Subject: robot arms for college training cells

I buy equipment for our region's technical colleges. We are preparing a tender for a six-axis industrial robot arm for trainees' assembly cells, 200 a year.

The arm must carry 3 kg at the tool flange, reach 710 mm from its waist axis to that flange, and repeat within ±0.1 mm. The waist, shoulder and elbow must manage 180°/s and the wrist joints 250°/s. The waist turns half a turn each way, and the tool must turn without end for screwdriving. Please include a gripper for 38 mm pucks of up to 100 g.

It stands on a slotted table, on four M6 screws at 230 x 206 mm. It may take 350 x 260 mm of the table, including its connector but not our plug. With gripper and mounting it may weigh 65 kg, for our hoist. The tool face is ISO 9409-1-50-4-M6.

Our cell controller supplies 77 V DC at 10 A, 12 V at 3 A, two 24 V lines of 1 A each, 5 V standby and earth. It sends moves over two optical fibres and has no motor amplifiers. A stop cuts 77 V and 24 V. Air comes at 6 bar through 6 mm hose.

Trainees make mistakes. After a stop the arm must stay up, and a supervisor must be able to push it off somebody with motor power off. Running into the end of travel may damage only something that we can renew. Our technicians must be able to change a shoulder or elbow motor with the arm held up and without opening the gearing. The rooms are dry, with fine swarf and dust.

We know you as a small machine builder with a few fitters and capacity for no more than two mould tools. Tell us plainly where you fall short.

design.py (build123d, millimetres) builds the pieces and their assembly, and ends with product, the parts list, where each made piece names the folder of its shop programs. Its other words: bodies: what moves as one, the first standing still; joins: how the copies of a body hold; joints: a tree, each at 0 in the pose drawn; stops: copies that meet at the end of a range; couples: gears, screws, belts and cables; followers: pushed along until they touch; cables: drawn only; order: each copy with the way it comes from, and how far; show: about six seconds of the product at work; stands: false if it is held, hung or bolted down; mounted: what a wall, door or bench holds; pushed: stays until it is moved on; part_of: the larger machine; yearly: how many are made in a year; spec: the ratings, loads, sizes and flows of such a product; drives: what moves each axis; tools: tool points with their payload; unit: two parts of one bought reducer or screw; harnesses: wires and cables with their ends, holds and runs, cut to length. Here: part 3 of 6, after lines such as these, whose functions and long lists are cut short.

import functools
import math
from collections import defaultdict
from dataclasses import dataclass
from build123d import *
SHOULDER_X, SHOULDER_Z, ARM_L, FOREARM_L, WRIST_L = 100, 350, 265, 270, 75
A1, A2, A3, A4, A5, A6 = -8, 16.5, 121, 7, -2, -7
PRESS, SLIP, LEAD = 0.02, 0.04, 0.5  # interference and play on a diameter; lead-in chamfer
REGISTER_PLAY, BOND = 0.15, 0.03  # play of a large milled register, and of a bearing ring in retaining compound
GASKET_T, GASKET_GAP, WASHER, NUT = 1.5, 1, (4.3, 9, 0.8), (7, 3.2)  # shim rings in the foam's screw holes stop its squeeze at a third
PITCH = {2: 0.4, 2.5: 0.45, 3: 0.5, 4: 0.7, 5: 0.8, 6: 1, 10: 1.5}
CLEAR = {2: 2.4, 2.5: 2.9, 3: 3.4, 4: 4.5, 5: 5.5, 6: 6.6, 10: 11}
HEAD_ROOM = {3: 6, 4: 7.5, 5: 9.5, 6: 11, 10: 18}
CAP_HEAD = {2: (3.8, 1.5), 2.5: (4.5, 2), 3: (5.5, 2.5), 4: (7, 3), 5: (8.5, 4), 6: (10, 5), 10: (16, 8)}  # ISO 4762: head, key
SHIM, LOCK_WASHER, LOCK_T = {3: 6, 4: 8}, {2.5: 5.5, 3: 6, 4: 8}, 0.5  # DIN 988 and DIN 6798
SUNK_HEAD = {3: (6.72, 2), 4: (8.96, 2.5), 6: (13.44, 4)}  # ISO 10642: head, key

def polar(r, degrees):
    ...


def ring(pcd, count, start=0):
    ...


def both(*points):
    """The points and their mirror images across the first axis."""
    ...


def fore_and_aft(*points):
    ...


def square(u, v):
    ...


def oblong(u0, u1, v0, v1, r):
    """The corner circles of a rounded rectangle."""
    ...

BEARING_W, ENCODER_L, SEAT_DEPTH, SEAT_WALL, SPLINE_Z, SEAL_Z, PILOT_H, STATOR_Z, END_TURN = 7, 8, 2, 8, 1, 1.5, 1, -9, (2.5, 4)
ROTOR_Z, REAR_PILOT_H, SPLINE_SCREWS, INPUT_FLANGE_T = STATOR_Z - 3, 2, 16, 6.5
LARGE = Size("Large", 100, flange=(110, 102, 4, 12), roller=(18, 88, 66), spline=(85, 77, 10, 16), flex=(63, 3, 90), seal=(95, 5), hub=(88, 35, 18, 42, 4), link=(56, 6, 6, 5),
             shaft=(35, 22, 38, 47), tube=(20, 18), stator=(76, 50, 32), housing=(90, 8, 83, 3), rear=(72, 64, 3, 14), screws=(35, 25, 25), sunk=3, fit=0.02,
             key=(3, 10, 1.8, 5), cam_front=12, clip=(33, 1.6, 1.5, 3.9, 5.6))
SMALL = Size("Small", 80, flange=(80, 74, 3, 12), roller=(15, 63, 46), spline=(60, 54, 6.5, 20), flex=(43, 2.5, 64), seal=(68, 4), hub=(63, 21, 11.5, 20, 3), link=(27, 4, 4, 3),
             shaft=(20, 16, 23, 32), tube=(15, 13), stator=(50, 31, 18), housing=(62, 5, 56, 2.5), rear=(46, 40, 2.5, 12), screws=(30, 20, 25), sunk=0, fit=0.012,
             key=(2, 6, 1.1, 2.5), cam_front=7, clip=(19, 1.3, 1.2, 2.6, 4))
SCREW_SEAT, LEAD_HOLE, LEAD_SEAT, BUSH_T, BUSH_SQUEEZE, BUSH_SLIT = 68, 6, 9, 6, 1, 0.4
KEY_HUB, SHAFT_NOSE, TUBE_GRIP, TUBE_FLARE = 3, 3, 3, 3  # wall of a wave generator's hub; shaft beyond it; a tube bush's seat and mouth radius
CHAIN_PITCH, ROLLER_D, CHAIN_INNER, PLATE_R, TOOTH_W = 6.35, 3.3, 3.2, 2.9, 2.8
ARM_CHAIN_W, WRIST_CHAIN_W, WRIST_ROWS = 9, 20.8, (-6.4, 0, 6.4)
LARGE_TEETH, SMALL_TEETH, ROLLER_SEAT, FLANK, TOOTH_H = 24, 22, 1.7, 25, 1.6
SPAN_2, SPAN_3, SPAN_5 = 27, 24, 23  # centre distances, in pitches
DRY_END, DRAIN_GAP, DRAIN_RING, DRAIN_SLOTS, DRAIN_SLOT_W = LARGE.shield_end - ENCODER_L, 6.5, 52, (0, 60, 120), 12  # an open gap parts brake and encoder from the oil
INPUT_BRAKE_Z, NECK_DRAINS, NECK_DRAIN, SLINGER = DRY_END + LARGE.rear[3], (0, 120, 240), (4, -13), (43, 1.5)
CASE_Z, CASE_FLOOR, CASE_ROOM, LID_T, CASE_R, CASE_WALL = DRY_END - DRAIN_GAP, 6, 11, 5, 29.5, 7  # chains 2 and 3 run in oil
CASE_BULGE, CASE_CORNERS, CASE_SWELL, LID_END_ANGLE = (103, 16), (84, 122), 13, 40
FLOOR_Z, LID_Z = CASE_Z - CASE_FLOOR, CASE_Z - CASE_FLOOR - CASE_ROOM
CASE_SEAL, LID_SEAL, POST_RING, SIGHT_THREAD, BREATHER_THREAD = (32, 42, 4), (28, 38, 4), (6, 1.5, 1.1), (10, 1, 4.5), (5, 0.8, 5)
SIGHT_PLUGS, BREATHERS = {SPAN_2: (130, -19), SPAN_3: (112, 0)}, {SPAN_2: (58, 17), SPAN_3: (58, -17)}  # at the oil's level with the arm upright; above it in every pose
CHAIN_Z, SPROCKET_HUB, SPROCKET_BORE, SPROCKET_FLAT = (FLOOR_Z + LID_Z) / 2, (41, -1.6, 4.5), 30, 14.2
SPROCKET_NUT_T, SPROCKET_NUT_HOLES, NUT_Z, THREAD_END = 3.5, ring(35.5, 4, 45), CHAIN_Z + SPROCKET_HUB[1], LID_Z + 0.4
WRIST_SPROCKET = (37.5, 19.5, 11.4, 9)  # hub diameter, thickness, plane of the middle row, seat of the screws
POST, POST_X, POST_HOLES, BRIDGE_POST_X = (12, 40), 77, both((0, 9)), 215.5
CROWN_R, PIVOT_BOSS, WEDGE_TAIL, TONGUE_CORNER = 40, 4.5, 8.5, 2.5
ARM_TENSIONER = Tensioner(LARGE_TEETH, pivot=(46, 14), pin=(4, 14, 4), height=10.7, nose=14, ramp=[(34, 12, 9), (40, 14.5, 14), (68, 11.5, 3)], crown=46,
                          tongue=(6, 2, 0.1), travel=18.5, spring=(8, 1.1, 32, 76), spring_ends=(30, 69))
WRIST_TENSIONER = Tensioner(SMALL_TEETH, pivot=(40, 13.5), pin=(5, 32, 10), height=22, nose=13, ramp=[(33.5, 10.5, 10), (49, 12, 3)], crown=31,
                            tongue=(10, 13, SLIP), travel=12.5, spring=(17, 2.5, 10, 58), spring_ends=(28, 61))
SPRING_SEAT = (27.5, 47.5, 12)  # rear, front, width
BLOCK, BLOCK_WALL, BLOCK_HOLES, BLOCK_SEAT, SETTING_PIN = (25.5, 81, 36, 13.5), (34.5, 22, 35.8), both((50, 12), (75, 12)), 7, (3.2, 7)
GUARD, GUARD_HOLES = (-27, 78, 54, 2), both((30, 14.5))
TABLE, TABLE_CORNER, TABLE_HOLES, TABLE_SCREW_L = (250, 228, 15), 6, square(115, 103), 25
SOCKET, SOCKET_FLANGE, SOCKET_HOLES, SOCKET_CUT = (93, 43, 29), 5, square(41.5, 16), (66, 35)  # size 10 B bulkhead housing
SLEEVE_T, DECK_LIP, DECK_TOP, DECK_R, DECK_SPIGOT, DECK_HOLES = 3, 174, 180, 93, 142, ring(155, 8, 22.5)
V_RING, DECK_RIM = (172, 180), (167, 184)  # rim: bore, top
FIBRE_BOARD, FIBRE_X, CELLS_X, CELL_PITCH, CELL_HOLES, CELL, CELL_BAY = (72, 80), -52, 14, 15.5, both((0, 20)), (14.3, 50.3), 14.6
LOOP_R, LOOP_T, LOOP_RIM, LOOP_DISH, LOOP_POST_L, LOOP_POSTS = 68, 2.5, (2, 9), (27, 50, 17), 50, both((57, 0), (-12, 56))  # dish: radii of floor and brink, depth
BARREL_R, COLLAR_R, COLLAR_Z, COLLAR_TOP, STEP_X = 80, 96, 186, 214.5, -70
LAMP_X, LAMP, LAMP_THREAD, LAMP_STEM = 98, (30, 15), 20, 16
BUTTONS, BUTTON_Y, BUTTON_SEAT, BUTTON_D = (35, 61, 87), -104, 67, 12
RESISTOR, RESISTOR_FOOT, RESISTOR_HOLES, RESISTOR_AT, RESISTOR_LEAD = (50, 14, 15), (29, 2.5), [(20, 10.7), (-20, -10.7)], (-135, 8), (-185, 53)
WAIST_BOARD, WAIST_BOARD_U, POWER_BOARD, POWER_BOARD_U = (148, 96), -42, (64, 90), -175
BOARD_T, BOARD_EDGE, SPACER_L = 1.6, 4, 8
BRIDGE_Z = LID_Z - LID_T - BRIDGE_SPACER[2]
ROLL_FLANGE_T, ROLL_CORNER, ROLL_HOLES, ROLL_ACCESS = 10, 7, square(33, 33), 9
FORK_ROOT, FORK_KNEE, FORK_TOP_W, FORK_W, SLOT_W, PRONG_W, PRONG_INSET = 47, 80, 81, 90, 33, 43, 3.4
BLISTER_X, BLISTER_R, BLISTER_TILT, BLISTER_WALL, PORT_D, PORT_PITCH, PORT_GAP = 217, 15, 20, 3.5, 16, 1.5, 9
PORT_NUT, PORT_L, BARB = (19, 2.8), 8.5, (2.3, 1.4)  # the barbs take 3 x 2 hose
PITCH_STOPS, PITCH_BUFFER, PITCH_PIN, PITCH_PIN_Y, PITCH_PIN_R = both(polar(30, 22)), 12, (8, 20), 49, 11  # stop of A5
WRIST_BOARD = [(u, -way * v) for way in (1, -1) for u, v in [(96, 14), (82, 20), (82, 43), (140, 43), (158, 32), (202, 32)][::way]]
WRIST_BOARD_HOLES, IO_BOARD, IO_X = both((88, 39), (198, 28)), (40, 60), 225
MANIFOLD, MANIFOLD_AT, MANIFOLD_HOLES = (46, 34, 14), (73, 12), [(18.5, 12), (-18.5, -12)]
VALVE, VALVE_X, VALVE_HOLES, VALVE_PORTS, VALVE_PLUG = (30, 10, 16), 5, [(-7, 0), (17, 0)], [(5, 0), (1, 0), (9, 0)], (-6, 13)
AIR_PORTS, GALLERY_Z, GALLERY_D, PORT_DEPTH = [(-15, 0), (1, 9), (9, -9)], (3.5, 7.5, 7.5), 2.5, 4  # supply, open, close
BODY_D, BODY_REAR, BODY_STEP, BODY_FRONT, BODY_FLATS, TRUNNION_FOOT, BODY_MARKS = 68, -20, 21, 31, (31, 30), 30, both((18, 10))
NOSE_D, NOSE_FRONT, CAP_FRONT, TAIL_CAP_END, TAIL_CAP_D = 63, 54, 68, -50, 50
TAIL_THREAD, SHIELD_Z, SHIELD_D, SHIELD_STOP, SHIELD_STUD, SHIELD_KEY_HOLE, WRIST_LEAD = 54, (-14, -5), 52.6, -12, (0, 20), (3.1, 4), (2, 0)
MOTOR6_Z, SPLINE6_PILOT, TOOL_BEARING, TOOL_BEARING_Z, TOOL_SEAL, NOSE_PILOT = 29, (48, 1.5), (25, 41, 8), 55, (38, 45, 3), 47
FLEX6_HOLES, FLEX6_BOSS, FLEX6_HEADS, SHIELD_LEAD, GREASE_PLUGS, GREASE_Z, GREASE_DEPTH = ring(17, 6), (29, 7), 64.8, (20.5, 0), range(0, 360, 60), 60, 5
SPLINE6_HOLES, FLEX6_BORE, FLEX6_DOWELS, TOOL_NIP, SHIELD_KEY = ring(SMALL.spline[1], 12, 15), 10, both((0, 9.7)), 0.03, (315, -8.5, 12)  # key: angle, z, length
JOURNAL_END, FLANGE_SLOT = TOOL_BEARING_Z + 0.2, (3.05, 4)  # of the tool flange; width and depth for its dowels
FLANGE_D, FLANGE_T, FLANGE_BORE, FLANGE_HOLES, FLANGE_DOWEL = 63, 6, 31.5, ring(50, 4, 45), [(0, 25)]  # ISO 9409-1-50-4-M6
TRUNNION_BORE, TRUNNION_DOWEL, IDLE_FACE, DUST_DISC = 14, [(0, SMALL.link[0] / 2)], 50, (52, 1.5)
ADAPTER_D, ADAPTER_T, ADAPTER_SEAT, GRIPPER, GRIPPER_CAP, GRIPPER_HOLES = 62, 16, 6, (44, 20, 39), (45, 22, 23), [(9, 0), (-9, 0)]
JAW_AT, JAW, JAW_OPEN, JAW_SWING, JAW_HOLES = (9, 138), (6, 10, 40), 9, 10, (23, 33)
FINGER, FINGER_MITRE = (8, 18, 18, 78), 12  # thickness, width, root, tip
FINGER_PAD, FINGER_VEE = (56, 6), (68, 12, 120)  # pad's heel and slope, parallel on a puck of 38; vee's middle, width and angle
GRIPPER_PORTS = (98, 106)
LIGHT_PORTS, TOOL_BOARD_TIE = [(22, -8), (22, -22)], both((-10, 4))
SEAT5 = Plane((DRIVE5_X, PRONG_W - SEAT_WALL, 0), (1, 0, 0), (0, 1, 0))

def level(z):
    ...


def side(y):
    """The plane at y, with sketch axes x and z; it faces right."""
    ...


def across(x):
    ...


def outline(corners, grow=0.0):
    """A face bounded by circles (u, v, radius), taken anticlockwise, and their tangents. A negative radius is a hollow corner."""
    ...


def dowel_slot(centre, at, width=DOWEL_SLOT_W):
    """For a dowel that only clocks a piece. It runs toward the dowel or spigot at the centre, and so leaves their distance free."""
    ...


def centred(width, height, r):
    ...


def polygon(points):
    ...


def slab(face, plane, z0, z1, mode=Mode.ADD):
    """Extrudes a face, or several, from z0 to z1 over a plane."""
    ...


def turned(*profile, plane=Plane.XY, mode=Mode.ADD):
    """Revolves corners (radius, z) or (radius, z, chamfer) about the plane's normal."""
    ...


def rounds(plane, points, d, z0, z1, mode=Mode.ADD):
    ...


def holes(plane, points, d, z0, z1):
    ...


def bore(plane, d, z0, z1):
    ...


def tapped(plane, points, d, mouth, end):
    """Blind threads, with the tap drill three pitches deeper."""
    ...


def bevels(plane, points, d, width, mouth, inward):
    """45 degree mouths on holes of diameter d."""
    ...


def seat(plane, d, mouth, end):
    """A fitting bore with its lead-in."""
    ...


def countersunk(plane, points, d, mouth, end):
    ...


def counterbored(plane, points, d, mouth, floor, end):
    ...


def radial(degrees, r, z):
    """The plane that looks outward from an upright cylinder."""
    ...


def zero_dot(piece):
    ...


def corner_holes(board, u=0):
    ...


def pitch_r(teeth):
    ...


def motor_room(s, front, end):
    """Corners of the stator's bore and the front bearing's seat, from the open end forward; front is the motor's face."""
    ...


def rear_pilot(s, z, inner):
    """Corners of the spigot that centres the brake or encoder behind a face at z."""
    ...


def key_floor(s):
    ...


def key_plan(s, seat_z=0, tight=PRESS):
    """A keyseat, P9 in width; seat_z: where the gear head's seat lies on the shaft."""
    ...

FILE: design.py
def tooth_gaps(teeth, z, phase):
    """Cuts the roller seats, with straight flanks."""
    r = pitch_r(teeth)
    gap = outline([(r, 0, ROLLER_SEAT), (r + 4, 0, ROLLER_SEAT + polar(4, FLANK)[1])])
    slab(Compound([gap.rotate(Axis.Z, 90 + phase + 360 * k / teeth) for k in range(teeth)]), level(z), -TOOTH_W / 2, TOOTH_W / 2, Mode.SUBTRACT)


def toothed_rim(teeth, hub_d, z):
    tip = pitch_r(teeth) + TOOTH_H
    return [(hub_d / 2, z - TOOTH_W / 2), (tip, z - TOOTH_W / 2, LEAD), (tip, z + TOOTH_W / 2, LEAD), (hub_d / 2, z + TOOTH_W / 2)]


def sprocket_bore():
    with BuildSketch() as plan:
        Circle(SPROCKET_BORE / 2)
        split(bisect_by=across(SPROCKET_FLAT + SLIP / 2), keep=Keep.BOTTOM)
    return plan.face()


def make_arm_sprocket():
    """Slides onto a flat, dry, and is clamped by the nut."""
    d, low, high = SPROCKET_HUB
    with BuildPart() as sprocket:
        turned((0, low), (d / 2, low), *toothed_rim(LARGE_TEETH, d, 0), (d / 2, high, LEAD), (0, high))
        slab(sprocket_bore(), Plane.XY, low, high, Mode.SUBTRACT)
        tooth_gaps(LARGE_TEETH, 0, 0)
    return sprocket.part


def make_sprocket_nut():
    """M30 x 1, for a pin spanner."""
    inner, r = SPROCKET_BORE / 2, SPROCKET_HUB[0] / 2
    with BuildPart() as nut:
        turned((inner, -SPROCKET_NUT_T), (r, -SPROCKET_NUT_T, 0.3), (r, 0, 0.3), (inner, 0))
        holes(Plane.XY, SPROCKET_NUT_HOLES, CLEAR[2.5], -SPROCKET_NUT_T, 0)
    return nut.part


def make_wrist_sprocket():
    (d, high, middle, heads), s = WRIST_SPROCKET, SMALL
    rims, step = [corner for row in WRIST_ROWS for corner in toothed_rim(SMALL_TEETH, d, middle + row)], s.hub[4] + 2
    with BuildPart() as sprocket:
        turned((s.hub[3] / 2, 0, LEAD), (d / 2, 0, 0.3), *rims, (d / 2, high), (TRUNNION_BORE / 2, high), (TRUNNION_BORE / 2, step), (s.hub[3] / 2, step))
        for row in WRIST_ROWS:
            tooth_gaps(SMALL_TEETH, middle + row, -A5)
        counterbored(Plane.XY, s.link_holes, s.link[1], high, heads, 0)
        holes(Plane.XY, s.dowel, s.link[3], 0, high)
    return sprocket.part


def post(height):
    with BuildPart() as bar:
        slab(outline(centred(*POST, 1)), Plane.XY, -height, 0)
        tapped(Plane.XY, POST_HOLES, 4, 0, -10)
        tapped(Plane.XY, POST_HOLES, 4, -height, 10 - height)
    return bar.part


def make_tensioner_post():
    """Carries a chain case. An O-ring round each blind thread seals the screw's hole in the case's floor."""
    inner, cord, depth = POST_RING
    with BuildPart() as bar:
        add(post(-CASE_Z))
        holes(level(CASE_Z), POST_HOLES, inner + 2 * cord, 0, depth)
    return bar.part


def make_bridge_post():
    return post(-BRIDGE_Z)


def case_axes(span):
    return [(0, 0), (span * CHAIN_PITCH, 0)]


def case_room(span):
    """The room of a chain, wider where the blades push its strands out."""
    x, bulge = CASE_BULGE
    return outline([(0, 0, CASE_R), (x, -bulge, CASE_R), (span * CHAIN_PITCH, 0, CASE_R), (x, bulge, CASE_R)])


def case_plan(span, grow=0):
    return outline([(0, 0, CASE_R), *((x, -CASE_SWELL, CASE_R) for x in CASE_CORNERS), (span * CHAIN_PITCH, 0, CASE_R), *((x, CASE_SWELL, CASE_R) for x in CASE_CORNERS[::-1])], CASE_WALL + grow)


def lid_holes(span):
    r = CASE_R + CASE_WALL / 2
    u, v = polar(r, LID_END_ANGLE)
    return both((-u, v), (CASE_CORNERS[0] / 3 - 2.5, r + CASE_SWELL / 3), *((x, r + CASE_SWELL) for x in CASE_CORNERS), (span * CHAIN_PITCH + u, v))


POST_SEAT = Plane((POST_X, 0, 0))


def tongue_plan(t, rear, front):
    return outline(oblong(rear, front, (t.tongue[2] - t.tongue[0]) / 2, (t.tongue[0] - t.tongue[2]) / 2, TONGUE_CORNER))


def wedge_tongue(t):
    return tongue_plan(t, t.wedge_x - WEDGE_TAIL, t.wedge_x + WEDGE_TAIL)


def wedge_groove(t, rear):
    """Its far end stops the wedge before a worn chain can touch anything."""
    return outline(oblong(rear, t.wedge_x + WEDGE_TAIL + t.travel, -t.tongue[0] / 2, t.tongue[0] / 2, TONGUE_CORNER))


def chain_case(span):
    """Holds oil up to the sight plug: 20 ml at the shoulder, 28 ml at the elbow. Two drain rings centre it on the spigots of brake and encoder, and each shaft has a lip seal."""
    t = ARM_TENSIONER
    with BuildPart() as case:
        slab(case_plan(span), Plane.XY, LID_Z, CASE_Z)
        slab(case_room(span), Plane.XY, LID_Z, FLOOR_Z, Mode.SUBTRACT)
        slab(wedge_groove(t, SPRING_SEAT[0]), level(FLOOR_Z), 0, t.tongue[1] + 0.2, Mode.SUBTRACT)
        holes(Plane.XY, case_axes(span), CASE_SEAL[1], FLOOR_Z, CASE_Z)
        bevels(Plane.XY, case_axes(span), CASE_SEAL[1], 0.3, CASE_Z - REAR_PILOT_H, -1)
        holes(Plane.XY, case_axes(span), DRAIN_RING, CASE_Z - REAR_PILOT_H, CASE_Z)
        countersunk(POST_SEAT, POST_HOLES, 4, FLOOR_Z, CASE_Z)
        holes(level(FLOOR_Z), both(t.pivot), t.pin[0], 0, t.pin[2])
        holes(Plane.XY, [BREATHERS[span]], BREATHER_THREAD[0], FLOOR_Z, CASE_Z)
        tapped(Plane.XY, lid_holes(span), 3, LID_Z, LID_Z + 10)
    return case.part


def make_shoulder_chain_case():
    return chain_case(SPAN_2)


def make_elbow_chain_case():
    return chain_case(SPAN_3)


def drain_slots():
    return [Rot(0, 0, degrees) * outline(centred(DRAIN_RING + 12, DRAIN_SLOT_W, 5)) for degrees in DRAIN_SLOTS]


def make_drain_ring():
    """What a seal weeps, the slinger throws out through its windows."""
    inner, r, top = (LARGE.rear_pilot + REGISTER_PLAY) / 2, (DRAIN_RING - BOND) / 2, DRAIN_GAP - 0.3
    with BuildPart() as collar:
        turned((inner, -REAR_PILOT_H), (r, -REAR_PILOT_H, 0.3), (r, top), (inner, top, 0.3))
        for slot in drain_slots():
            slab(slot, Plane.XY, 0, top, Mode.SUBTRACT)
    return collar.part


def make_slinger():
    with BuildPart() as disc:
        rounds(Plane.XY, [(0, 0)], SLINGER[0], 0, SLINGER[1])
        bore(Plane.XY, CASE_SEAL[0] - BUSH_SQUEEZE, 0, SLINGER[1])
    return disc.part


def chain_lid(span):
    """Goes on with liquid gasket."""
    with BuildPart() as lid:
        slab(case_plan(span), level(LID_Z), -LID_T, 0)
        seat(level(LID_Z), LID_SEAL[1], 0, -LID_SEAL[2])
        bore(level(LID_Z), LID_SEAL[1] - 4, -LID_T, 0)
        holes(level(LID_Z), lid_holes(span), CLEAR[3], -LID_T, 0)
        holes(level(LID_Z), [SIGHT_PLUGS[span]], SIGHT_THREAD[0], -LID_T, 0)
    return lid.part


def make_shoulder_chain_lid():
    return chain_lid(SPAN_2)


def make_elbow_chain_lid():
    return chain_lid(SPAN_3)


def blade(t):
    """Swings on a dowel. The wedge lifts its ramp, and its crown bows one strand outward."""
    (x, y), strand = t.pivot, pitch_r(t.teeth) - PLATE_R
    with BuildPart() as lever:
        slab(outline([(0, y, PIVOT_BOSS), (t.nose, 0, -t.nose), *t.ramp, (t.crown, strand - CROWN_R, CROWN_R)]), Plane((x, 0, 0)), 0, t.height)
        holes(Plane.XY, [t.pivot], t.pin[0] + 0.1, 0, t.height)
    return lever.part


def make_tensioner_blade():
    return blade(ARM_TENSIONER)


def make_tensioner_shoe():
    return blade(WRIST_TENSIONER)


def wedge_plan(t):
    with BuildSketch() as plan:
        with Locations((t.wedge_x, 0)):
            Circle(t.nose)
        split(bisect_by=across(t.wedge_x - WEDGE_TAIL), keep=Keep.TOP)
    return plan.face()


def spring_room(t):
    holes(Plane.YZ, [(0, t.height / 2)], t.spring_bore, *t.spring_ends)


def wedge(t):
    with BuildPart() as slider:
        slab(wedge_plan(t), Plane.XY, 0, t.height)
        slab(wedge_tongue(t), Plane.XY, -t.tongue[1], 0)
        spring_room(t)
    return slider.part


def make_arm_wedge():
    return wedge(ARM_TENSIONER)


SETTING_HOLE = [(WRIST_TENSIONER.wedge_x, -SETTING_PIN[1])]


def setting_hole():
    """Takes the pin that holds the wedge back while chain 5 is laid on."""
    holes(Plane.XZ, SETTING_HOLE, SETTING_PIN[0], -BLOCK[2] / 2, BLOCK[2] / 2)


def make_wrist_wedge():
    with BuildPart() as slider:
        add(wedge(WRIST_TENSIONER))
        setting_hole()
    return slider.part


def spring_seat_plan():
    rear, front, width = SPRING_SEAT
    return outline(oblong(rear, front, -width / 2, width / 2, 2))


def make_spring_seat():
    """Its tongue stands against the near end of the case's groove."""
    t = ARM_TENSIONER
    with BuildPart() as block:
        slab(spring_seat_plan(), Plane.XY, 0, t.height)
        slab(tongue_plan(t, *SPRING_SEAT[:2]), Plane.XY, -t.tongue[1], 0)
        spring_room(t)
    return block.part


def block_plan(front):
    return outline(oblong(BLOCK[0], front, -BLOCK[2] / 2, BLOCK[2] / 2, 2))


def block_slot():
    return wedge_groove(WRIST_TENSIONER, WRIST_TENSIONER.wedge_x - WEDGE_TAIL - 1)


def block_bay():
    return outline(oblong(WRIST_TENSIONER.spring_ends[0], BLOCK_WALL[0] + 8, -BLOCK_WALL[1] / 2, BLOCK_WALL[1] / 2, 3))

def make_tensioner_block():
    """Guides the wedge of chain 5. Its rear wall seats the spring, and reaches over the drive's hub."""
    t, foot, top = WRIST_TENSIONER, -BLOCK[3], BLOCK_WALL[2] - BLOCK[3]
    with BuildPart() as block:
        slab(block_plan(BLOCK[1]), Plane.XY, foot, 0)
        slab(block_plan(BLOCK_WALL[0]), Plane.XY, 0, top)
        slab(block_bay(), Plane.XY, 0, top, Mode.SUBTRACT)
        slab(block_slot(), Plane.XY, foot, 0, Mode.SUBTRACT)
        bore(Plane.XY, SMALL.hub[0] + 2, foot, 0)
        counterbored(Plane.XY, BLOCK_HOLES, 3, 0, foot + BLOCK_SEAT, foot)
        holes(Plane.XY, both(t.pivot), t.pin[0], foot, 0)
        tapped(Plane.XY, GUARD_HOLES, 3, top, top - 8)
        setting_hole()
    return block.part


def make_chain_guard():
    """Holds shoes and wedge down, and keeps the hoses off chain 5."""
    rear, front, width, thickness = GUARD
    with BuildPart() as guard:
        slab(outline(oblong(rear, front, -width / 2, width / 2, 12)), Plane.XY, 0, thickness)
        countersunk(Plane.XY, GUARD_HOLES, 3, thickness, 0)
    return guard.part


def tensioner_spring(t):
    outside, wire = t.spring[:2]
    with BuildPart() as spring:
        rounds(Plane.XY, [(0, 0)], outside, 0, t.spring_length)
        bore(Plane.XY, outside - 2 * wire, 0, t.spring_length)
    return spring.part


def make_arm_chain_spring():
    return tensioner_spring(ARM_TENSIONER)


def make_wrist_chain_spring():
    return tensioner_spring(WRIST_TENSIONER)


def harness_bush(hole, bundle, squeeze=BUSH_SQUEEZE):
    """A slit rubber ring that is opened over the wires and squeezed into a hole. It keeps them off the edge, and grips them if its bore is the bundle's size."""
    with BuildPart() as bush:
        rounds(Plane.XY, [(0, 0)], hole + squeeze, 0, BUSH_T)
        bore(Plane.XY, bundle, 0, BUSH_T)
        slab(polygon([(0, -BUSH_SLIT / 2), (hole, -BUSH_SLIT / 2), (hole, BUSH_SLIT / 2), (0, BUSH_SLIT / 2)]), Plane.XY, 0, BUSH_T, Mode.SUBTRACT)
    return bush.part


def make_waist_bush():
    return harness_bush(LARGE.hub[3], 9.2)


def make_shoulder_bush():
    return harness_bush(LARGE.hub[3], 8.4)


def make_elbow_bush():
    return harness_bush(LARGE.hub[3], 6.7)


def make_board_bush():
    return harness_bush(SMALL.hub[3], 11.3)


def make_forearm_bush():
    return harness_bush(SMALL.hub[3], 7.8)


def make_prong_bush():
    return harness_bush(TRUNNION_BORE, 4.2)


def make_lead_bush():
    return harness_bush(LEAD_SEAT, LEAD_HOLE, 0.6)


def make_elbow_plug():
    """Keeps swarf out of a screwdriver hole in the elbow housing. A wood screw draws it out again."""
    with BuildPart() as stopper:
        rounds(Plane.XY, [(0, 0)], ROLL_ACCESS + 0.4, 0, BUSH_T)
    return stopper.part


def tube_bush(s):
    """A slippery bell mouth over the end of a cable tube, which leaves it its whole bore."""
    seat_r, inner = (s.tube[0] - 0.1) / 2, s.tube[1] / 2
    r = inner + TUBE_FLARE + 1
    with BuildPart() as bush:
        turned((inner, -TUBE_FLARE - LEAD), (r, -TUBE_FLARE - LEAD, LEAD), (r, TUBE_GRIP), (seat_r, TUBE_GRIP, 0.3), (seat_r, 0), (inner, 0))
        fillet(bush.edges().filter_by(GeomType.CIRCLE).group_by(Axis.Z)[0].sort_by(SortBy.RADIUS)[0], TUBE_FLARE)
    return bush.part


def make_large_tube_bush():
    return tube_bush(LARGE)


def make_small_tube_bush():
    return tube_bush(SMALL)


# ======== Wrist: z along A6, x to the left ========
def wrist_side(way):
    return Plane((0, 0, 0), (0, 0, 1), (way, 0, 0))


WRIST_TOP = Plane((0, BODY_FLATS[1], 0), (0, 0, 1), (0, 1, 0))
KEY_SEAT, KEY_HOLE = radial(SHIELD_KEY[0], BODY_D / 2, SHIELD_KEY[1]), radial(SHIELD_KEY[0] - 180, SMALL.stator[0] / 2, SHIELD_KEY[1])


def make_wrist_body():
    s, thread, (pilot, pilot_h), relief = SMALL, TAIL_THREAD / 2, SPLINE6_PILOT, SHIELD_Z[0]
    with BuildPart() as body:
        turned((s.bearing_seat / 2 - 2, BODY_FRONT - pilot_h), (pilot / 2, BODY_FRONT - pilot_h), (pilot / 2, BODY_FRONT, 0.3), (NOSE_D / 2, BODY_FRONT, 0.3), (NOSE_D / 2, BODY_STEP), (BODY_D / 2, BODY_STEP, 2),
               (BODY_D / 2, BODY_REAR, 2), (thread, BODY_REAR), (thread, relief), (thread + 0.3, relief), (thread + 0.3, SHIELD_STOP), *motor_room(s, MOTOR6_Z, SHIELD_STOP))
        slab(polygon([square(*BODY_FLATS)[k] for k in (0, 2, 3, 1)]), Plane.XY, BODY_REAR, BODY_FRONT, Mode.INTERSECT)
        tapped(Plane.XY, SPLINE6_HOLES, 3, BODY_FRONT, BODY_FRONT - 7.5)
        for way in (1, -1):
            bore(wrist_side(way), LARGE.shaft[0] + PRESS + SLIP, TRUNNION_FOOT, BODY_D)
            holes(wrist_side(way), s.link_holes, s.link[1], 20, TRUNNION_FOOT)
        holes(wrist_side(1), TRUNNION_DOWEL, s.link[3], TRUNNION_FOOT - 5, TRUNNION_FOOT)
        holes(wrist_side(-1), [WRIST_LEAD], LEAD_SEAT, 20, TRUNNION_FOOT)
        tapped(WRIST_TOP, BODY_MARKS, 2, 0, -4.6)
        bore(KEY_SEAT, 3, -SHIELD_KEY[2], 0)
    return body.part


def make_wrist_shield():
    (rear, front), bearing, r = SHIELD_Z, SMALL.bearing_seat / 2, SMALL.stator[0] / 2
    with BuildPart() as shield:
        turned((bearing, front, LEAD), (r, front, 0.3), (r, SHIELD_STOP), (SHIELD_D / 2, SHIELD_STOP), (SHIELD_D / 2, rear, 0.3),
               *rear_pilot(SMALL, rear, bearing - 2), (bearing - 2, front - BEARING_W - 0.1), (bearing, front - BEARING_W - 0.1))
        holes(Plane.XY, SMALL.rear_holes + [SHIELD_STUD], SMALL.rear[2], rear, front)
        holes(Plane.XY, [SHIELD_LEAD], LEAD_HOLE, rear, front)
        bore(KEY_HOLE, SHIELD_KEY_HOLE[0], -SHIELD_KEY_HOLE[1], 0)  # the body's set screw keeps it from turning under the cap
    return shield.part


def make_wrist_cap():
    """Screws into the body, M54 x 1, over the encoder, and clamps the shield."""
    thread, r, inner = TAIL_THREAD / 2, TAIL_CAP_D / 2, SMALL.rear[0] / 2 + 0.5
    with BuildPart() as cap:
        turned((0, TAIL_CAP_END), (r, TAIL_CAP_END, 2), (r, BODY_REAR), (thread, BODY_REAR, 0.4), (thread, SHIELD_Z[0], 0.7), (inner, SHIELD_Z[0]), (inner, TAIL_CAP_END + 12), (0, TAIL_CAP_END + 12))
        holes(Plane.XY, ring(30, 2), 4, TAIL_CAP_END, TAIL_CAP_END + 3)
    return cap.part


def make_wrist_nose():
    r, register, step, pilot = NOSE_D / 2, (SMALL.spline[0] + SLIP) / 2, BODY_FRONT + SMALL.spline[2], (NOSE_PILOT - SLIP) / 2
    room, lip = SMALL.flex[0] / 2 + 1.5, TOOL_BEARING[1] / 2 - 2.5
    with BuildPart() as nose:
        turned((register, BODY_FRONT + 0.1, 0.3), (r, BODY_FRONT + 0.1, 0.3), (r, NOSE_FRONT, 0.3), (pilot, NOSE_FRONT), (pilot, TOOL_BEARING_Z, 0.3), (lip, TOOL_BEARING_Z),
               (lip, NOSE_FRONT - 1), (room, NOSE_FRONT - 1), (room, step), (register, step))
        holes(Plane.XY, SPLINE6_HOLES, CLEAR[3], step, NOSE_FRONT)
        zero_dot("Wrist nose")
    return nose.part


def make_bearing_cap():
    """Its pocket is finished to the width of each bearing, less the nip, and the ring is bonded too."""
    r, bearing, floor, seal = NOSE_D / 2, (TOOL_BEARING[1] + BOND) / 2, TOOL_BEARING_Z + TOOL_BEARING[2] - TOOL_NIP, CAP_FRONT - TOOL_SEAL[2]
    with BuildPart() as cap:
        turned((NOSE_PILOT / 2, NOSE_FRONT, 0.3), (r, NOSE_FRONT, 0.3), (r, CAP_FRONT, LEAD), (TOOL_SEAL[1] / 2, CAP_FRONT, 0.3), (TOOL_SEAL[1] / 2, seal), (bearing - 2.5, seal),
               (bearing - 2.5, floor), (bearing, floor), (bearing, TOOL_BEARING_Z + 0.2, 0.3), (NOSE_PILOT / 2, TOOL_BEARING_Z + 0.2))
        counterbored(Plane.XY, SPLINE6_HOLES, 3, CAP_FRONT, CAP_FRONT - 3.5, NOSE_FRONT)
        for degrees in GREASE_PLUGS:
            bore(radial(degrees, r, GREASE_Z), 3, -GREASE_DEPTH, 0)
            bore(radial(degrees, r, GREASE_Z), 3 - PITCH[3], bearing - r - 1, 0)
        zero_dot("Bearing cap")
    return cap.part


def make_tool_flange():
    """Its spigot centres the flexspline, whose dowels drive it by two slots. The journal ends short, so that the screws clamp the inner ring."""
    journal, back, shoulder = (TOOL_BEARING[0] + SMALL.fit) / 2, WRIST_L - FLANGE_T, TOOL_BEARING_Z + TOOL_BEARING[2]
    land, end, spigot = CAP_FRONT - TOOL_SEAL[2] + 0.4, JOURNAL_END, (FLEX6_BORE - SMALL.fit) / 2
    with BuildPart() as flange:
        turned((0, end - 6), (spigot, end - 6, LEAD), (spigot, end), (journal, end, LEAD), (journal, shoulder), (journal + 2.5, shoulder), (journal + 2.5, land),
               (TOOL_SEAL[0] / 2, land, 0.4), (TOOL_SEAL[0] / 2, back), (FLANGE_D / 2, back, LEAD), (FLANGE_D / 2, WRIST_L, LEAD), (FLANGE_BORE / 2, WRIST_L, LEAD), (FLANGE_BORE / 2, back), (0, back))
        counterbored(Plane.XY, FLEX6_HOLES, 4, back, FLEX6_HEADS, end)
        for dowel in FLEX6_DOWELS:
            slab(dowel_slot((0, 0), dowel, FLANGE_SLOT[0]), Plane.XY, end, end + FLANGE_SLOT[1], Mode.SUBTRACT)
        holes(Plane.XY, FLANGE_HOLES + FLANGE_DOWEL, 6, back, WRIST_L)
        zero_dot("Tool flange")
    return flange.part


def trunnion(face, top):
    """Screwed to the wrist's side; its collar locates the prong's bearing. top: the corners beyond its face."""
    journal = (LARGE.shaft[0] + PRESS) / 2
    with BuildPart() as pivot:
        turned((TRUNNION_BORE / 2, TRUNNION_FOOT, LEAD), (journal, TRUNNION_FOOT, 0.3), (journal, PRONG_W), (journal + 1.5, PRONG_W), (journal + 1.5, face, LEAD), *top)
        holes(Plane.XY, SMALL.link_holes, CLEAR[SMALL.link[1]], TRUNNION_FOOT, face)
    return pivot.part


PITCH_PIN_SEAT = radial(180, PITCH_PIN_R, PITCH_PIN_Y)


def make_drive_trunnion():
    s, face, spigot = SMALL, SEAT5.origin.Y + SMALL.hub[1], (SMALL.hub[3] - SLIP) / 2
    with BuildPart() as pivot:
        add(trunnion(face, [(spigot, face), (spigot, face + s.hub[4], LEAD), (TRUNNION_BORE / 2, face + s.hub[4])]))
        holes(Plane.XY, s.dowel, s.link[3], face - s.link[3] - 3, face)
        holes(Plane.XY, TRUNNION_DOWEL, s.link[3], TRUNNION_FOOT, TRUNNION_FOOT + 5)
        bore(PITCH_PIN_SEAT, PITCH_PIN[0], 0, PITCH_PIN[1])
    return pivot.part


def make_idle_trunnion():
    return trunnion(IDLE_FACE, [(TRUNNION_BORE / 2, IDLE_FACE, 1.5)])


def make_dust_disc():
    with BuildPart() as disc:
        rounds(Plane.XY, [(0, 0)], DUST_DISC[0], 0, DUST_DISC[1])
        bore(Plane.XY, LARGE.shaft[0] - BUSH_SQUEEZE, 0, DUST_DISC[1])
    return disc.part


GALLERY_MOUTHS = [Plane((-MANIFOLD[0] / 2, 0, GALLERY_Z[0]), z_dir=(-1, 0, 0)),
                  *(Plane((u, math.copysign(MANIFOLD[1] / 2, v), z), z_dir=(0, v, 0)) for (u, v), z in zip(AIR_PORTS[1:], GALLERY_Z[1:]))]


def gallery_length(mouth, port):
    return 1.2 - mouth.to_local_coords(Vector(*port, mouth.origin.Z)).Z


def make_manifold():
    """Three plugged galleries join the valve's ports to the hose barbs."""
    top = MANIFOLD[2]
    with BuildPart() as manifold:
        slab(outline(centred(*MANIFOLD[:2], 2)), Plane.XY, 0, top)
        holes(Plane.XY, MANIFOLD_HOLES, CLEAR[3], 0, top)
        tapped(Plane.XY, VALVE_HOLES, 2, top, top - 5)
        for port, barb, mouth in zip(VALVE_PORTS, AIR_PORTS, GALLERY_MOUTHS):
            holes(Plane.XY, [port], 2, mouth.origin.Z, top)
            holes(Plane.XY, [barb], 3, top - PORT_DEPTH, top)
            holes(Plane.XY, [barb], GALLERY_D, mouth.origin.Z + 0.5, top)
            bore(mouth, GALLERY_D, -gallery_length(mouth, port), 0)
            bore(mouth, 3, -PORT_DEPTH, 0)
    return manifold.part


# ======== Gripper ========
def make_gripper_adapter():
    spigot = (FLANGE_BORE - SLIP) / 2
    with BuildPart() as adapter:
        turned((0, -4), (spigot, -4, LEAD), (spigot, 0), (ADAPTER_D / 2, 0, LEAD), (ADAPTER_D / 2, ADAPTER_T, 1), (0, ADAPTER_T))
        counterbored(Plane.XY, FLANGE_HOLES, 6, ADAPTER_T, ADAPTER_SEAT, 0)
        holes(Plane.XY, FLANGE_DOWEL, 6, 0, 8)
        counterbored(Plane.XY, GRIPPER_HOLES, 4, -4, ADAPTER_T - 8, ADAPTER_T)
    return adapter.part


PAD_FACE = Plane((JAW[0] / 2, 0, FINGER_PAD[0]), (0, 0, 1), (-1, 0, 0)).rotated((0, -FINGER_PAD[1], 0))


def finger_side(way):
    """A finger from outside; way is 1 for the left one. The mitre lies level when the gripper leans at 45 degrees."""
    _, width, root, tip = FINGER
    half = way * width / 2
    return polygon([(-half, root), (half, root), (half, tip), (way * FINGER_MITRE - half, tip), (-half, tip - FINGER_MITRE)])


def vee_plane(way):
    """On the pad, with x along the vee, square to the mitre."""
    return Plane(PAD_FACE.location * Pos(FINGER_VEE[0] - FINGER_PAD[0], 0, 0) * Rot(0, 0, -way * 45))


def make_left_finger():
    (thick, width, root, tip), (heel, slope), (_, wide, angle), inner = FINGER, FINGER_PAD, FINGER_VEE, JAW[0] / 2
    outer, rise, deep = inner + thick, (tip - heel) * math.tan(math.radians(slope)), wide / 2 / math.tan(math.radians(angle / 2))
    with BuildPart() as body:
        slab(polygon([(inner, root), (outer, root), (outer, tip), (inner - rise, tip), (inner, heel)]), Plane.XZ, -width / 2, width / 2)
        slab(finger_side(1), Plane.YZ, 0, outer, Mode.INTERSECT)
        slab(polygon([(0, -deep), (wide, deep), (-wide, deep)]), Plane(vee_plane(1).location * Plane.YZ.location), -2 * width, 2 * width, Mode.SUBTRACT)
        counterbored(Plane.YZ, [(0, z) for z in JAW_HOLES], 3, outer, outer - 3.2, inner)
    return body.part


def make_right_finger():
    with BuildPart() as body:
        add(make_left_finger())
        mirror(about=Plane.XZ, mode=Mode.REPLACE)
    return body.part


# ======== Circuit boards ========
def board(corners, points):
    with BuildPart() as card:
        slab(polygon(corners), Plane.XY, 0, BOARD_T)
        holes(Plane.XY, points, 3.2, 0, BOARD_T)
    return card.part


def board_corners(size):
    return [square(size[0] / 2, size[1] / 2)[k] for k in (0, 2, 3, 1)]


def plain_board(size):
    return board(board_corners(size), corner_holes(size))


def make_fibre_board():
    return plain_board(FIBRE_BOARD)


def make_power_conditioner():
    return plain_board(POWER_BOARD)


def make_waist_amplifier():
    return plain_board(WAIST_BOARD)


def make_wrist_amplifier():
    return board(WRIST_BOARD, WRIST_BOARD_HOLES)


def make_tool_board():
    return board(board_corners(IO_BOARD), corner_holes(IO_BOARD) + TOOL_BOARD_TIE)


# ======== Bought parts ========
def round_part(*profile, through=(), d=0):
    """A turned part with a pattern of through holes."""
    with BuildPart() as part:
        turned(*profile)
        if through:
            holes(Plane.XY, through, d, min(p[1] for p in profile), max(p[1] for p in profile))
    return part.part


def sleeve(inner, outer, z0, z1, **pattern):
    return round_part((inner / 2, z0), (outer / 2, z0), (outer / 2, z1), (inner / 2, z1), **pattern)


def hexagon(across_flats, z0, z1, mode=Mode.ADD):
    slab(polygon(ring(across_flats / math.cos(math.pi / 6), 6)), Plane.XY, z0, z1, mode)


def make_cap_screw(d, length):
    head, key = CAP_HEAD[d]
    with BuildPart() as screw:
        turned((0, -length), (d / 2, -length, 0.12 * d), (d / 2, 0), (head / 2, 0), (head / 2, d, 0.1 * d), (0, d))
        hexagon(key, 0.45 * d, d, Mode.SUBTRACT)
    return screw.part


def make_lock_washer(d):  # drawn flat, without its teeth
    return sleeve(d + 0.2, LOCK_WASHER[d], 0, LOCK_T)


def make_nut():
    with BuildPart() as nut:
        hexagon(NUT[0], 0, NUT[1])
        bore(Plane.XY, 4, 0, NUT[1])
    return nut.part


def make_sunk_screw(d, length):
    head, key = SUNK_HEAD[d]
    with BuildPart() as screw:
        turned((0, -length), (d / 2, -length, 0.1 * d), (d / 2, (d - head) / 2), (head / 2, 0), (0, 0))
        hexagon(key, -0.44 * d, 0, Mode.SUBTRACT)
    return screw.part


def make_set_screw(d, length):
    with BuildPart() as screw:
        turned((0, -length), (d / 2, -length, 0.15 * d), (d / 2, 0, 0.1 * d), (0, 0))
        hexagon(d / 2, -0.5 * d, 0, Mode.SUBTRACT)
    return screw.part


def make_dowel(d, length):  # m6 in H7 holes, drawn at the nominal size
    return round_part((0, 0), (d / 2, 0, 0.1 * d), (d / 2, length, 0.1 * d), (0, length))


def make_board_spacer():
    with BuildPart() as spacer:
        hexagon(5.5, 0, SPACER_L)
        rounds(Plane.XY, [(0, 0)], 3, -5, 0)
        bore(Plane.XY, 3, 2, SPACER_L)
    return spacer.part


def make_tray_post():
    with BuildPart() as spacer:
        hexagon(8, 0, LOOP_POST_L)
        bore(Plane.XY, 3, 0, 10)
        bore(level(LOOP_POST_L), 3, -10, 0)
    return spacer.part


def make_key(s):  # DIN 6885 A
    with BuildPart() as key:
        slab(key_plan(s, tight=0), key_floor(s), 0, s.key[0])
    return key.part


def make_circlip(s):  # drawn as it sits
    d, _, thickness, width, lug = s.clip
    eyes = both(polar(d / 2 + lug / 2, 180 - math.degrees((lug + 3) / (d + lug))))
    with BuildPart() as clip:
        rounds(Plane.XY, [(width / 4, 0)], d + 1.5 * width, 0, thickness)
        rounds(Plane.XY, eyes, lug - 0.2, 0, thickness)
        bore(Plane.XY, d, 0, thickness)
        holes(Plane.XY, eyes, 2, 0, thickness)
        slab(polygon([(0, -1), (0, 1), (-d, 1), (-d, -1)]), Plane.XY, 0, thickness, Mode.SUBTRACT)
    return clip.part


def make_post_ring():
    inner, cord, depth = POST_RING
    with BuildPart() as seal:
        with Locations((0, 0, depth / 2)):
            Torus((inner + cord) / 2, cord / 2)
    return seal.part


def make_oil_fitting(thread, flats, window):
    """The sight plug or the breather; the seal lies in a groove under its head"""
    d, _, length = thread
    with BuildPart() as fitting:
        turned((0, -length), (d / 2, -length, LEAD), (d / 2, 0), (0, 0))
        hexagon(flats, 0, 4)
        bore(Plane.XY, window, 3, 4)
    return fitting.part


def race(d, z0, z1, depth):
    """Corners of the raceway between two rings."""
    mid = (z0 + z1) / 2
    return [(d / 2, mid - depth), (d / 2 + depth, mid), (d / 2, mid + depth)]


def make_inner_ring(inner, outer, width):
    d = inner + (outer - inner) / 3
    return round_part((inner / 2, width, 0.3), (inner / 2, 0, 0.3), (d / 2, 0), *race(d, 0, width, 1.5), (d / 2, width))


def make_outer_ring(inner, outer, width):
    d = inner + (outer - inner) / 3 + 0.06
    return round_part((outer / 2, width, 0.3), (outer / 2, 0, 0.3), (d / 2, 0), *race(d, 0, width, 1.5), (d / 2, width))


def ball_bearing(s):
    return s.shaft[0], s.shaft[3], BEARING_W


def make_roller_outer(s):
    (width, d, _), r = s.roller, (s.flange[0] - SLIP) / 2
    return round_part((r, 0, 0.3), (r, -width), (d / 2, -width), *race(d, -width, 0, 2.5), (d / 2, 0), through=s.flange_holes, d=CLEAR[s.flange[2]])


def make_roller_inner(s):
    width, d, inner = s.roller[0], s.roller[1] - 0.06, s.roller[2] / 2
    return round_part((inner, SPLINE_Z), (inner, 2 - width), (d / 2, 2 - width), *race(d, -width, 0, 2.5), (d / 2, SPLINE_Z), through=s.spline_holes, d=s.flange[2])


def make_circular_spline(s):
    inner, r = s.flex[0] / 2 + 0.1, s.spline[0] / 2
    return round_part((inner, SPLINE_Z), (r, SPLINE_Z), (r, s.spline_top, LEAD), (inner, s.spline_top), through=s.spline_holes, d=CLEAR[s.flange[2]])


def make_flexspline(s):
    r, rim, pilot, foot, top = s.flex[0] / 2, s.flange[0] / 2, s.flex[2] / 2, -s.roller[0], s.spline_top - 0.5
    return round_part((r, top), (r, foot - 0.5), (pilot, foot - 0.5), (pilot, foot), (rim, foot), (rim, -s.back), (pilot, -s.back), (pilot, foot - 1.2), (r - 0.8, foot - 1.2), (r - 0.8, top),
                      through=s.flange_holes, d=CLEAR[s.flange[2]])


def make_wave_generator(s, rear):
    """The cam with its thin ball bearing, on a hub with a keyway that reaches back to the shaft's bearing."""
    inner, cam, low, high, (width, _, depth, _) = s.shaft[0] / 2, s.flex[0] / 2 - 0.85, SPLINE_Z + 0.5, s.spline_top - 0.5, s.key
    hub = inner + KEY_HUB
    with BuildPart() as generator:
        turned((inner, rear), (hub, rear, 1), (hub, low), (cam, low, 0.3), (cam, high, 0.3), *[(hub, high), (hub, s.cam_front, 1)] * (s.cam_front > high), (inner, s.cam_front))
        slab(outline(oblong(0, inner + width - depth + 0.2, -(width + PRESS) / 2, (width + PRESS) / 2, 0.1)), Plane.XY, rear, s.cam_front, Mode.SUBTRACT)
    return generator.part


def make_tool_circular_spline():
    inner, r, pilot, top = SMALL.flex[0] / 2 + 0.1, SMALL.spline[0] / 2, (SPLINE6_PILOT[0] - SLIP) / 2, BODY_FRONT + SMALL.spline[2]
    return round_part((inner, BODY_FRONT - 1.2), (pilot, BODY_FRONT - 1.2), (pilot, BODY_FRONT), (r, BODY_FRONT), (r, top), (inner, top), through=SPLINE6_HOLES, d=CLEAR[3])


def make_tool_flexspline():
    r, boss, floor, rim, back = SMALL.flex[0] / 2, FLEX6_BOSS[0] / 2, NOSE_FRONT - 2, BODY_FRONT + 0.5, TOOL_BEARING_Z - FLEX6_BOSS[1]
    with BuildPart() as cup:
        turned((FLEX6_BORE / 2, TOOL_BEARING_Z, 0.3), (boss, TOOL_BEARING_Z), (boss, floor), (r, floor), (r, rim), (r - 0.8, rim), (r - 0.8, floor - 0.8), (boss, floor - 0.8),
               (boss, back), (FLEX6_BORE / 2, back))
        holes(Plane.XY, FLEX6_HOLES, 4, back, TOOL_BEARING_Z)
        holes(Plane.XY, FLEX6_DOWELS, 3, back, TOOL_BEARING_Z)
    return cup.part


def make_stator(s):
    (outer, inner, length), (step, turn) = s.stator, END_TURN
    r, rear = outer / 2, STATOR_Z - length
    return round_part((inner / 2, STATOR_Z, 1), (r - step, STATOR_Z, 1), (r - step, STATOR_Z - turn), (r, STATOR_Z - turn), (r, rear + turn), (r - step, rear + turn), (r - step, rear, 1), (inner / 2, rear, 1))


def make_rotor(s):
    inner, r, rear = s.shaft[2] / 2, s.stator[1] / 2 - 0.5, 2 * STATOR_Z - ROTOR_Z - s.stator[2]
    return round_part((inner, rear, 0.3), (r, rear, LEAD), (r, ROTOR_Z, LEAD), (inner, ROTOR_Z, 0.3))


def rear_case(s, length):
    """The case of a brake or an encoder, hanging from z = 0: recess, spigot, and the room in which its disc runs."""
    inner, r, room, mid, recess = s.shaft[0] / 2 + 3, s.rear[0] / 2, s.rear[1] / 2 - 3.5, -length / 2, -REAR_PILOT_H - 0.2
    return round_part((inner, recess), (s.rear_pilot / 2, recess), (s.rear_pilot / 2, 0), (r, 0, LEAD), (r, -length, LEAD), *rear_pilot(s, -length, inner),
                      (inner, mid - 1.2), (room, mid - 1.2), (room, mid + 1.2), (inner, mid + 1.2), through=s.rear_holes, d=CLEAR[s.rear[2]])


def rear_disc(s, length, seat_d):
    hub, r, mid = s.shaft[0] / 2 + 2.5, s.rear[1] / 2 - 4, -length / 2
    return round_part((seat_d / 2, -1), (hub, -1), (hub, mid + 0.9), (r, mid + 0.9), (r, mid - 0.9), (hub, mid - 0.9), (hub, 0.5 - length), (seat_d / 2, 0.5 - length))


def make_brake(s):
    return rear_case(s, s.rear[3])


def make_brake_disc(s):
    with BuildPart() as disc:
        add(rear_disc(s, s.rear[3], s.brake_bore))
        slab(polygon([(-5, -1), (-5, 0.5 - s.rear[3]), (5, 0.5 - s.rear[3]), (5, -1)]), across(s.brake_flat), SLIP / 2, 1)
    return disc.part


def make_encoder(s):
    with BuildPart() as encoder:
        add(rear_case(s, ENCODER_L))
        if s.sunk:
            holes(level(-ENCODER_L), s.rear_holes, HEAD_ROOM[s.rear[2]], 0, s.sunk)
        slab(outline(centred(4.4, 9, 0.3)), radial(0, s.rear[0] / 2, -ENCODER_L / 2), -3, 1, Mode.SUBTRACT)  # JST GH socket, 6 poles
    return encoder.part


def make_encoder_disc(s):
    return rear_disc(s, ENCODER_L, s.shaft[0] - 1)


def make_lip_seal(inner, outer, width):
    a, b = inner / 2, outer / 2 + 0.1
    return round_part((b, 0, 0.3), (b, width), (a + 0.6, width), (a, 1.7), (a, 1.3), (a + 1, 1), (a + 1.5, width - 1), (b - 1, width - 1), (b - 1, 0))


def make_v_ring():  # drawn stretched, as it sits
    a, b, free, low = V_RING[0] / 2, V_RING[1] / 2, (V_RING[0] - BUSH_SQUEEZE) / 2, DECK_TOP - 1
    return round_part((free, low), (b, low), (b, low + 4), (a + 2, low + 4.5), (b + 1, COLLAR_Z), (b - 0.5, COLLAR_Z), (a, low + 4.5), (free, low + 4.5))


def make_chain(teeth, span, width, rows=(0,)):
    """A closed chain round two sprockets at x = 0 and span pitches; the link plates are drawn as one band a side"""
    r, length = pitch_r(teeth), span * CHAIN_PITCH
    half = [polar(r, 90 + 360 * k / teeth) for k in range(teeth // 2)] + [(k * CHAIN_PITCH, -r) for k in range(span)]
    pins = half + [(length - u, -v) for u, v in half]
    levels = [-width / 2, *(row + way * CHAIN_INNER / 2 for row in rows for way in (-1, 1)), width / 2]
    with BuildPart() as chain:
        with BuildSketch(mode=Mode.PRIVATE) as plates:
            add(outline([(0, 0, r), (length, 0, r)], 2))
            add(outline([(0, 0, r), (length, 0, r)], -2.3), mode=Mode.SUBTRACT)
            with Locations(*pins):
                Circle(PLATE_R)
        rounds(Plane.XY, pins, ROLLER_D, levels[1], levels[-2])
        for low, high in zip(levels[::2], levels[1::2]):
            slab(plates.sketch, Plane.XY, low, high)
    return chain.part


def make_umbilical_socket():
    width, height, depth = SOCKET
    with BuildPart() as socket:
        slab(outline(centred(width, height, 4)), Plane.XY, 0, SOCKET_FLANGE)
        slab(outline(centred(width - 20, height, 4)), Plane.XY, SOCKET_FLANGE, depth)
        slab(outline(centred(*SOCKET_CUT, 3), -0.5), Plane.XY, -14, 0)
        slab(outline(centred(*SOCKET_CUT, 3)), Plane.XY, depth - 12, depth, Mode.SUBTRACT)
        rounds(Plane.XY, [(7 * (k - 3.5), v) for k in range(8) for v in (-7, 7)], 2.5, depth - 12, depth - 3)
        holes(Plane.XY, SOCKET_HOLES, CLEAR[4], 0, SOCKET_FLANGE)
        for way in (1, -1):  # the locking lever
            slab(outline([(0, 17, 7), (-height / 2 - 4, depth + 7, 4)]), Plane.YZ, way * (width / 2 - 10), way * (width / 2 - 8.5))
        rounds(Plane.YZ, [(-height / 2 - 4, depth + 7)], 7, 9 - width / 2, width / 2 - 9)
    return socket.part


def make_air_inlet():
    stem, way = (d / 2 for d in BARB)
    return round_part((way, -29), (stem, -29), (stem, -24), (4, -24), (4, -21), (5, -21), (5, 0), (7, 0), (7, 9, 1), (5, 9), (5, 15, 1), (3.5, 15), (3.5, 16), (5, 16), (5, 18), (way, 18))


def make_hose_barb():
    with BuildPart() as barb:
        hexagon(4.5, 0, 2.5)
        rounds(Plane.XY, [(0, 0)], 3, -3, 0)
        rounds(Plane.XY, [(0, 0)], BARB[0], 0, 6)
        bore(Plane.XY, BARB[1], -3, 6)
    return barb.part


def blister_insert(inside):
    return [(0, -inside), (PORT_D / 2, -inside, LEAD), (PORT_D / 2, 0), (BLISTER_R - 1, 0), (BLISTER_R - 1, 3, 1)]


def make_air_outlet():
    with BuildPart() as outlet:
        turned(*blister_insert(PORT_L), (0, 3))
        rounds(Plane.XY, ring(PORT_GAP, 2), BARB[0], -PORT_L - 3, 8)
        holes(Plane.XY, ring(PORT_GAP, 2), BARB[1], -PORT_L - 3, 8)
    return outlet.part


def make_tool_socket():
    return round_part(*blister_insert(PORT_L), (6, 3), (6, 11), (4, 11), (4, 4), (0, 4))


def make_lock_nut():
    with BuildPart() as nut:
        hexagon(PORT_NUT[0], -PORT_NUT[1], 0)
        bore(Plane.XY, PORT_D, -PORT_NUT[1], 0)
    return nut.part


def make_socket_cap():
    return round_part((6, 3), (9.5, 3), (9.5, 10, 1), (7.5, 10), (7.5, 14, 1.5), (0, 14), (0, 12), (6, 12))


def make_lamp():
    r, high = LAMP[0] / 2, LAMP[1]
    ribs = [corner for k in range(3) for corner in ((r - 0.6 - 0.35 * k, 4 + 2.5 * k), (r - 1.5 - 0.35 * k, 6.2 + 2.5 * k))]
    with BuildPart() as lamp:
        turned((0, -LAMP_STEM), (LAMP_THREAD / 2 - 2, -LAMP_STEM), (LAMP_THREAD / 2 - 2, -12), (LAMP_THREAD / 2, -12), (LAMP_THREAD / 2, 0), (r, 0), (r, 4), *ribs,
               (r - 1.65, high - 3.5), (r - 2, high), (0, high))
        fillet(lamp.edges().filter_by(GeomType.CIRCLE).sort_by(Axis.Z)[-1], 3)
    return lamp.part


def make_release_button():
    return round_part((0, -16), (5, -16), (5, -10), (BUTTON_D / 2, -10), (BUTTON_D / 2, 0), (8.5, 0), (8.5, 4, 1), (5.5, 4), (5.5, 8), (4.5, 8), (4.5, 13, 1), (0, 13))


def make_cell_holder():
    with BuildPart() as holder:
        slab(outline(centred(3 * CELL_PITCH + 2, 58, 2)), Plane.XY, 0, 15)
        holes(Plane.XZ, [(k * CELL_PITCH, 10) for k in (-1, 0, 1)], CELL_BAY, -CELL[1] / 2, CELL[1] / 2)
        slab(polygon([square(CELL_PITCH + CELL_BAY / 2, CELL[1] / 2)[k] for k in (0, 2, 3, 1)]), Plane.XY, 10, 15, Mode.SUBTRACT)
        countersunk(Plane.XY, CELL_HOLES, 3, 2.5, 0)
        holes(Plane.XY, CELL_HOLES, SUNK_HEAD[3][0], 2.5, 10)
    return holder.part


def make_cell():
    r, top = CELL[0] / 2, CELL[1]
    return round_part((0, 0), (r, 0, 0.4), (r, top - 1.2, 0.4), (2.5, top - 1.2), (2.5, top), (0, top))

def make_braking_resistor():
    length, width, height = RESISTOR
    with BuildPart() as resistor:
        slab(outline(centred(length, RESISTOR_FOOT[0], 1)), Plane.XY, 0, RESISTOR_FOOT[1])
        slab(outline(oblong(-width / 2, width / 2, 0, height, 2)), Plane.YZ, -length / 2, length / 2)
        holes(Plane.XY, RESISTOR_HOLES, CLEAR[3], 0, RESISTOR_FOOT[1])
    return resistor.part


def make_valve():
    with BuildPart() as valve:
        slab(outline(centred(*VALVE[:2], 1)), Plane((VALVE_X, 0, 0)), 0, VALVE[2])
        holes(Plane.XY, VALVE_HOLES, CLEAR[2], 0, VALVE[2])
        holes(Plane.XY, VALVE_PORTS, 2, 0, 3)
        slab(Pos(*VALVE_PLUG) * outline(centred(5.2, 4.4, 0.3)), side(-VALVE[1] / 2), -3, 0, Mode.SUBTRACT)  # JST GH socket, 3 poles
    return valve.part


GRIPPER_Z = WRIST_L + ADAPTER_T


def make_gripper_body():
    width, depth, length = GRIPPER
    with BuildPart() as body:
        slab(outline(centred(width, depth, 1.5)), level(GRIPPER_Z), 0, length)
        holes(level(GRIPPER_Z), GRIPPER_HOLES, 4, 0, 10)
        holes(level(GRIPPER_Z), [(0.8 - width / 2, 0)], 4, 0, length)  # slot for a sensor
        holes(across(width / 2), [(0, z) for z in GRIPPER_PORTS], 3, -5, 0)
    return body.part


def make_gripper_cap():
    foot = level(GRIPPER_Z + GRIPPER[2])
    with BuildPart() as cap:
        slab(outline(centred(*GRIPPER_CAP[:2], 1)), foot, 0, GRIPPER_CAP[2])
        slab(outline(centred(2 * JAW_AT[0] + 16, JAW[1] + 0.2, 0.5)), foot, 3, GRIPPER_CAP[2], Mode.SUBTRACT)
        holes(Plane.XZ, fore_and_aft(JAW_AT), 3.05, -8.2, 8.2)
    return cap.part


def make_gripper_jaw():
    with BuildPart() as jaw:
        slab(outline(centred(*JAW[:2], 0.5)), Plane.XY, -3, JAW[2])
        rounds(Plane.XZ, [(0, 0)], 3, -8, 8)
        holes(Plane.YZ, [(0, z) for z in JAW_HOLES], 3, -JAW[0], JAW[0])
        holes(Plane.XZ, [(0, JAW_HOLES[0] + k) for k in (-5, 5, 14)], 2.5, -JAW[1], JAW[1])
    return jaw.part


# ======== Places, bodies, joins and order of assembly ========
# The earth screws have toothed washers, all others medium threadlocker. "glue" is anaerobic retaining compound, of the removable grade at the discs of brakes
# and encoders, and epoxy at the stop dog and the buffers.
BASE = Pos(0, 0, TABLE_SCREW_L)  # the table screws reach down into the slots of the cell's table
SHOULDER = BASE * Rot(0, 0, A1)
ARM = SHOULDER * Pos(SHOULDER_X, 0, SHOULDER_Z) * Rot(0, A2, 0)
ELBOW = ARM * Pos(0, 0, ARM_L) * Rot(0, A3 - 90, 0)
FORK = ELBOW * Rot(A4, 0, 0)
WRIST = FORK * Pos(FOREARM_L, 0, 0) * Rot(0, A5, 0)
NOSE = WRIST * Plane.YZ.location
TOOL = NOSE * Rot(0, 0, A6)
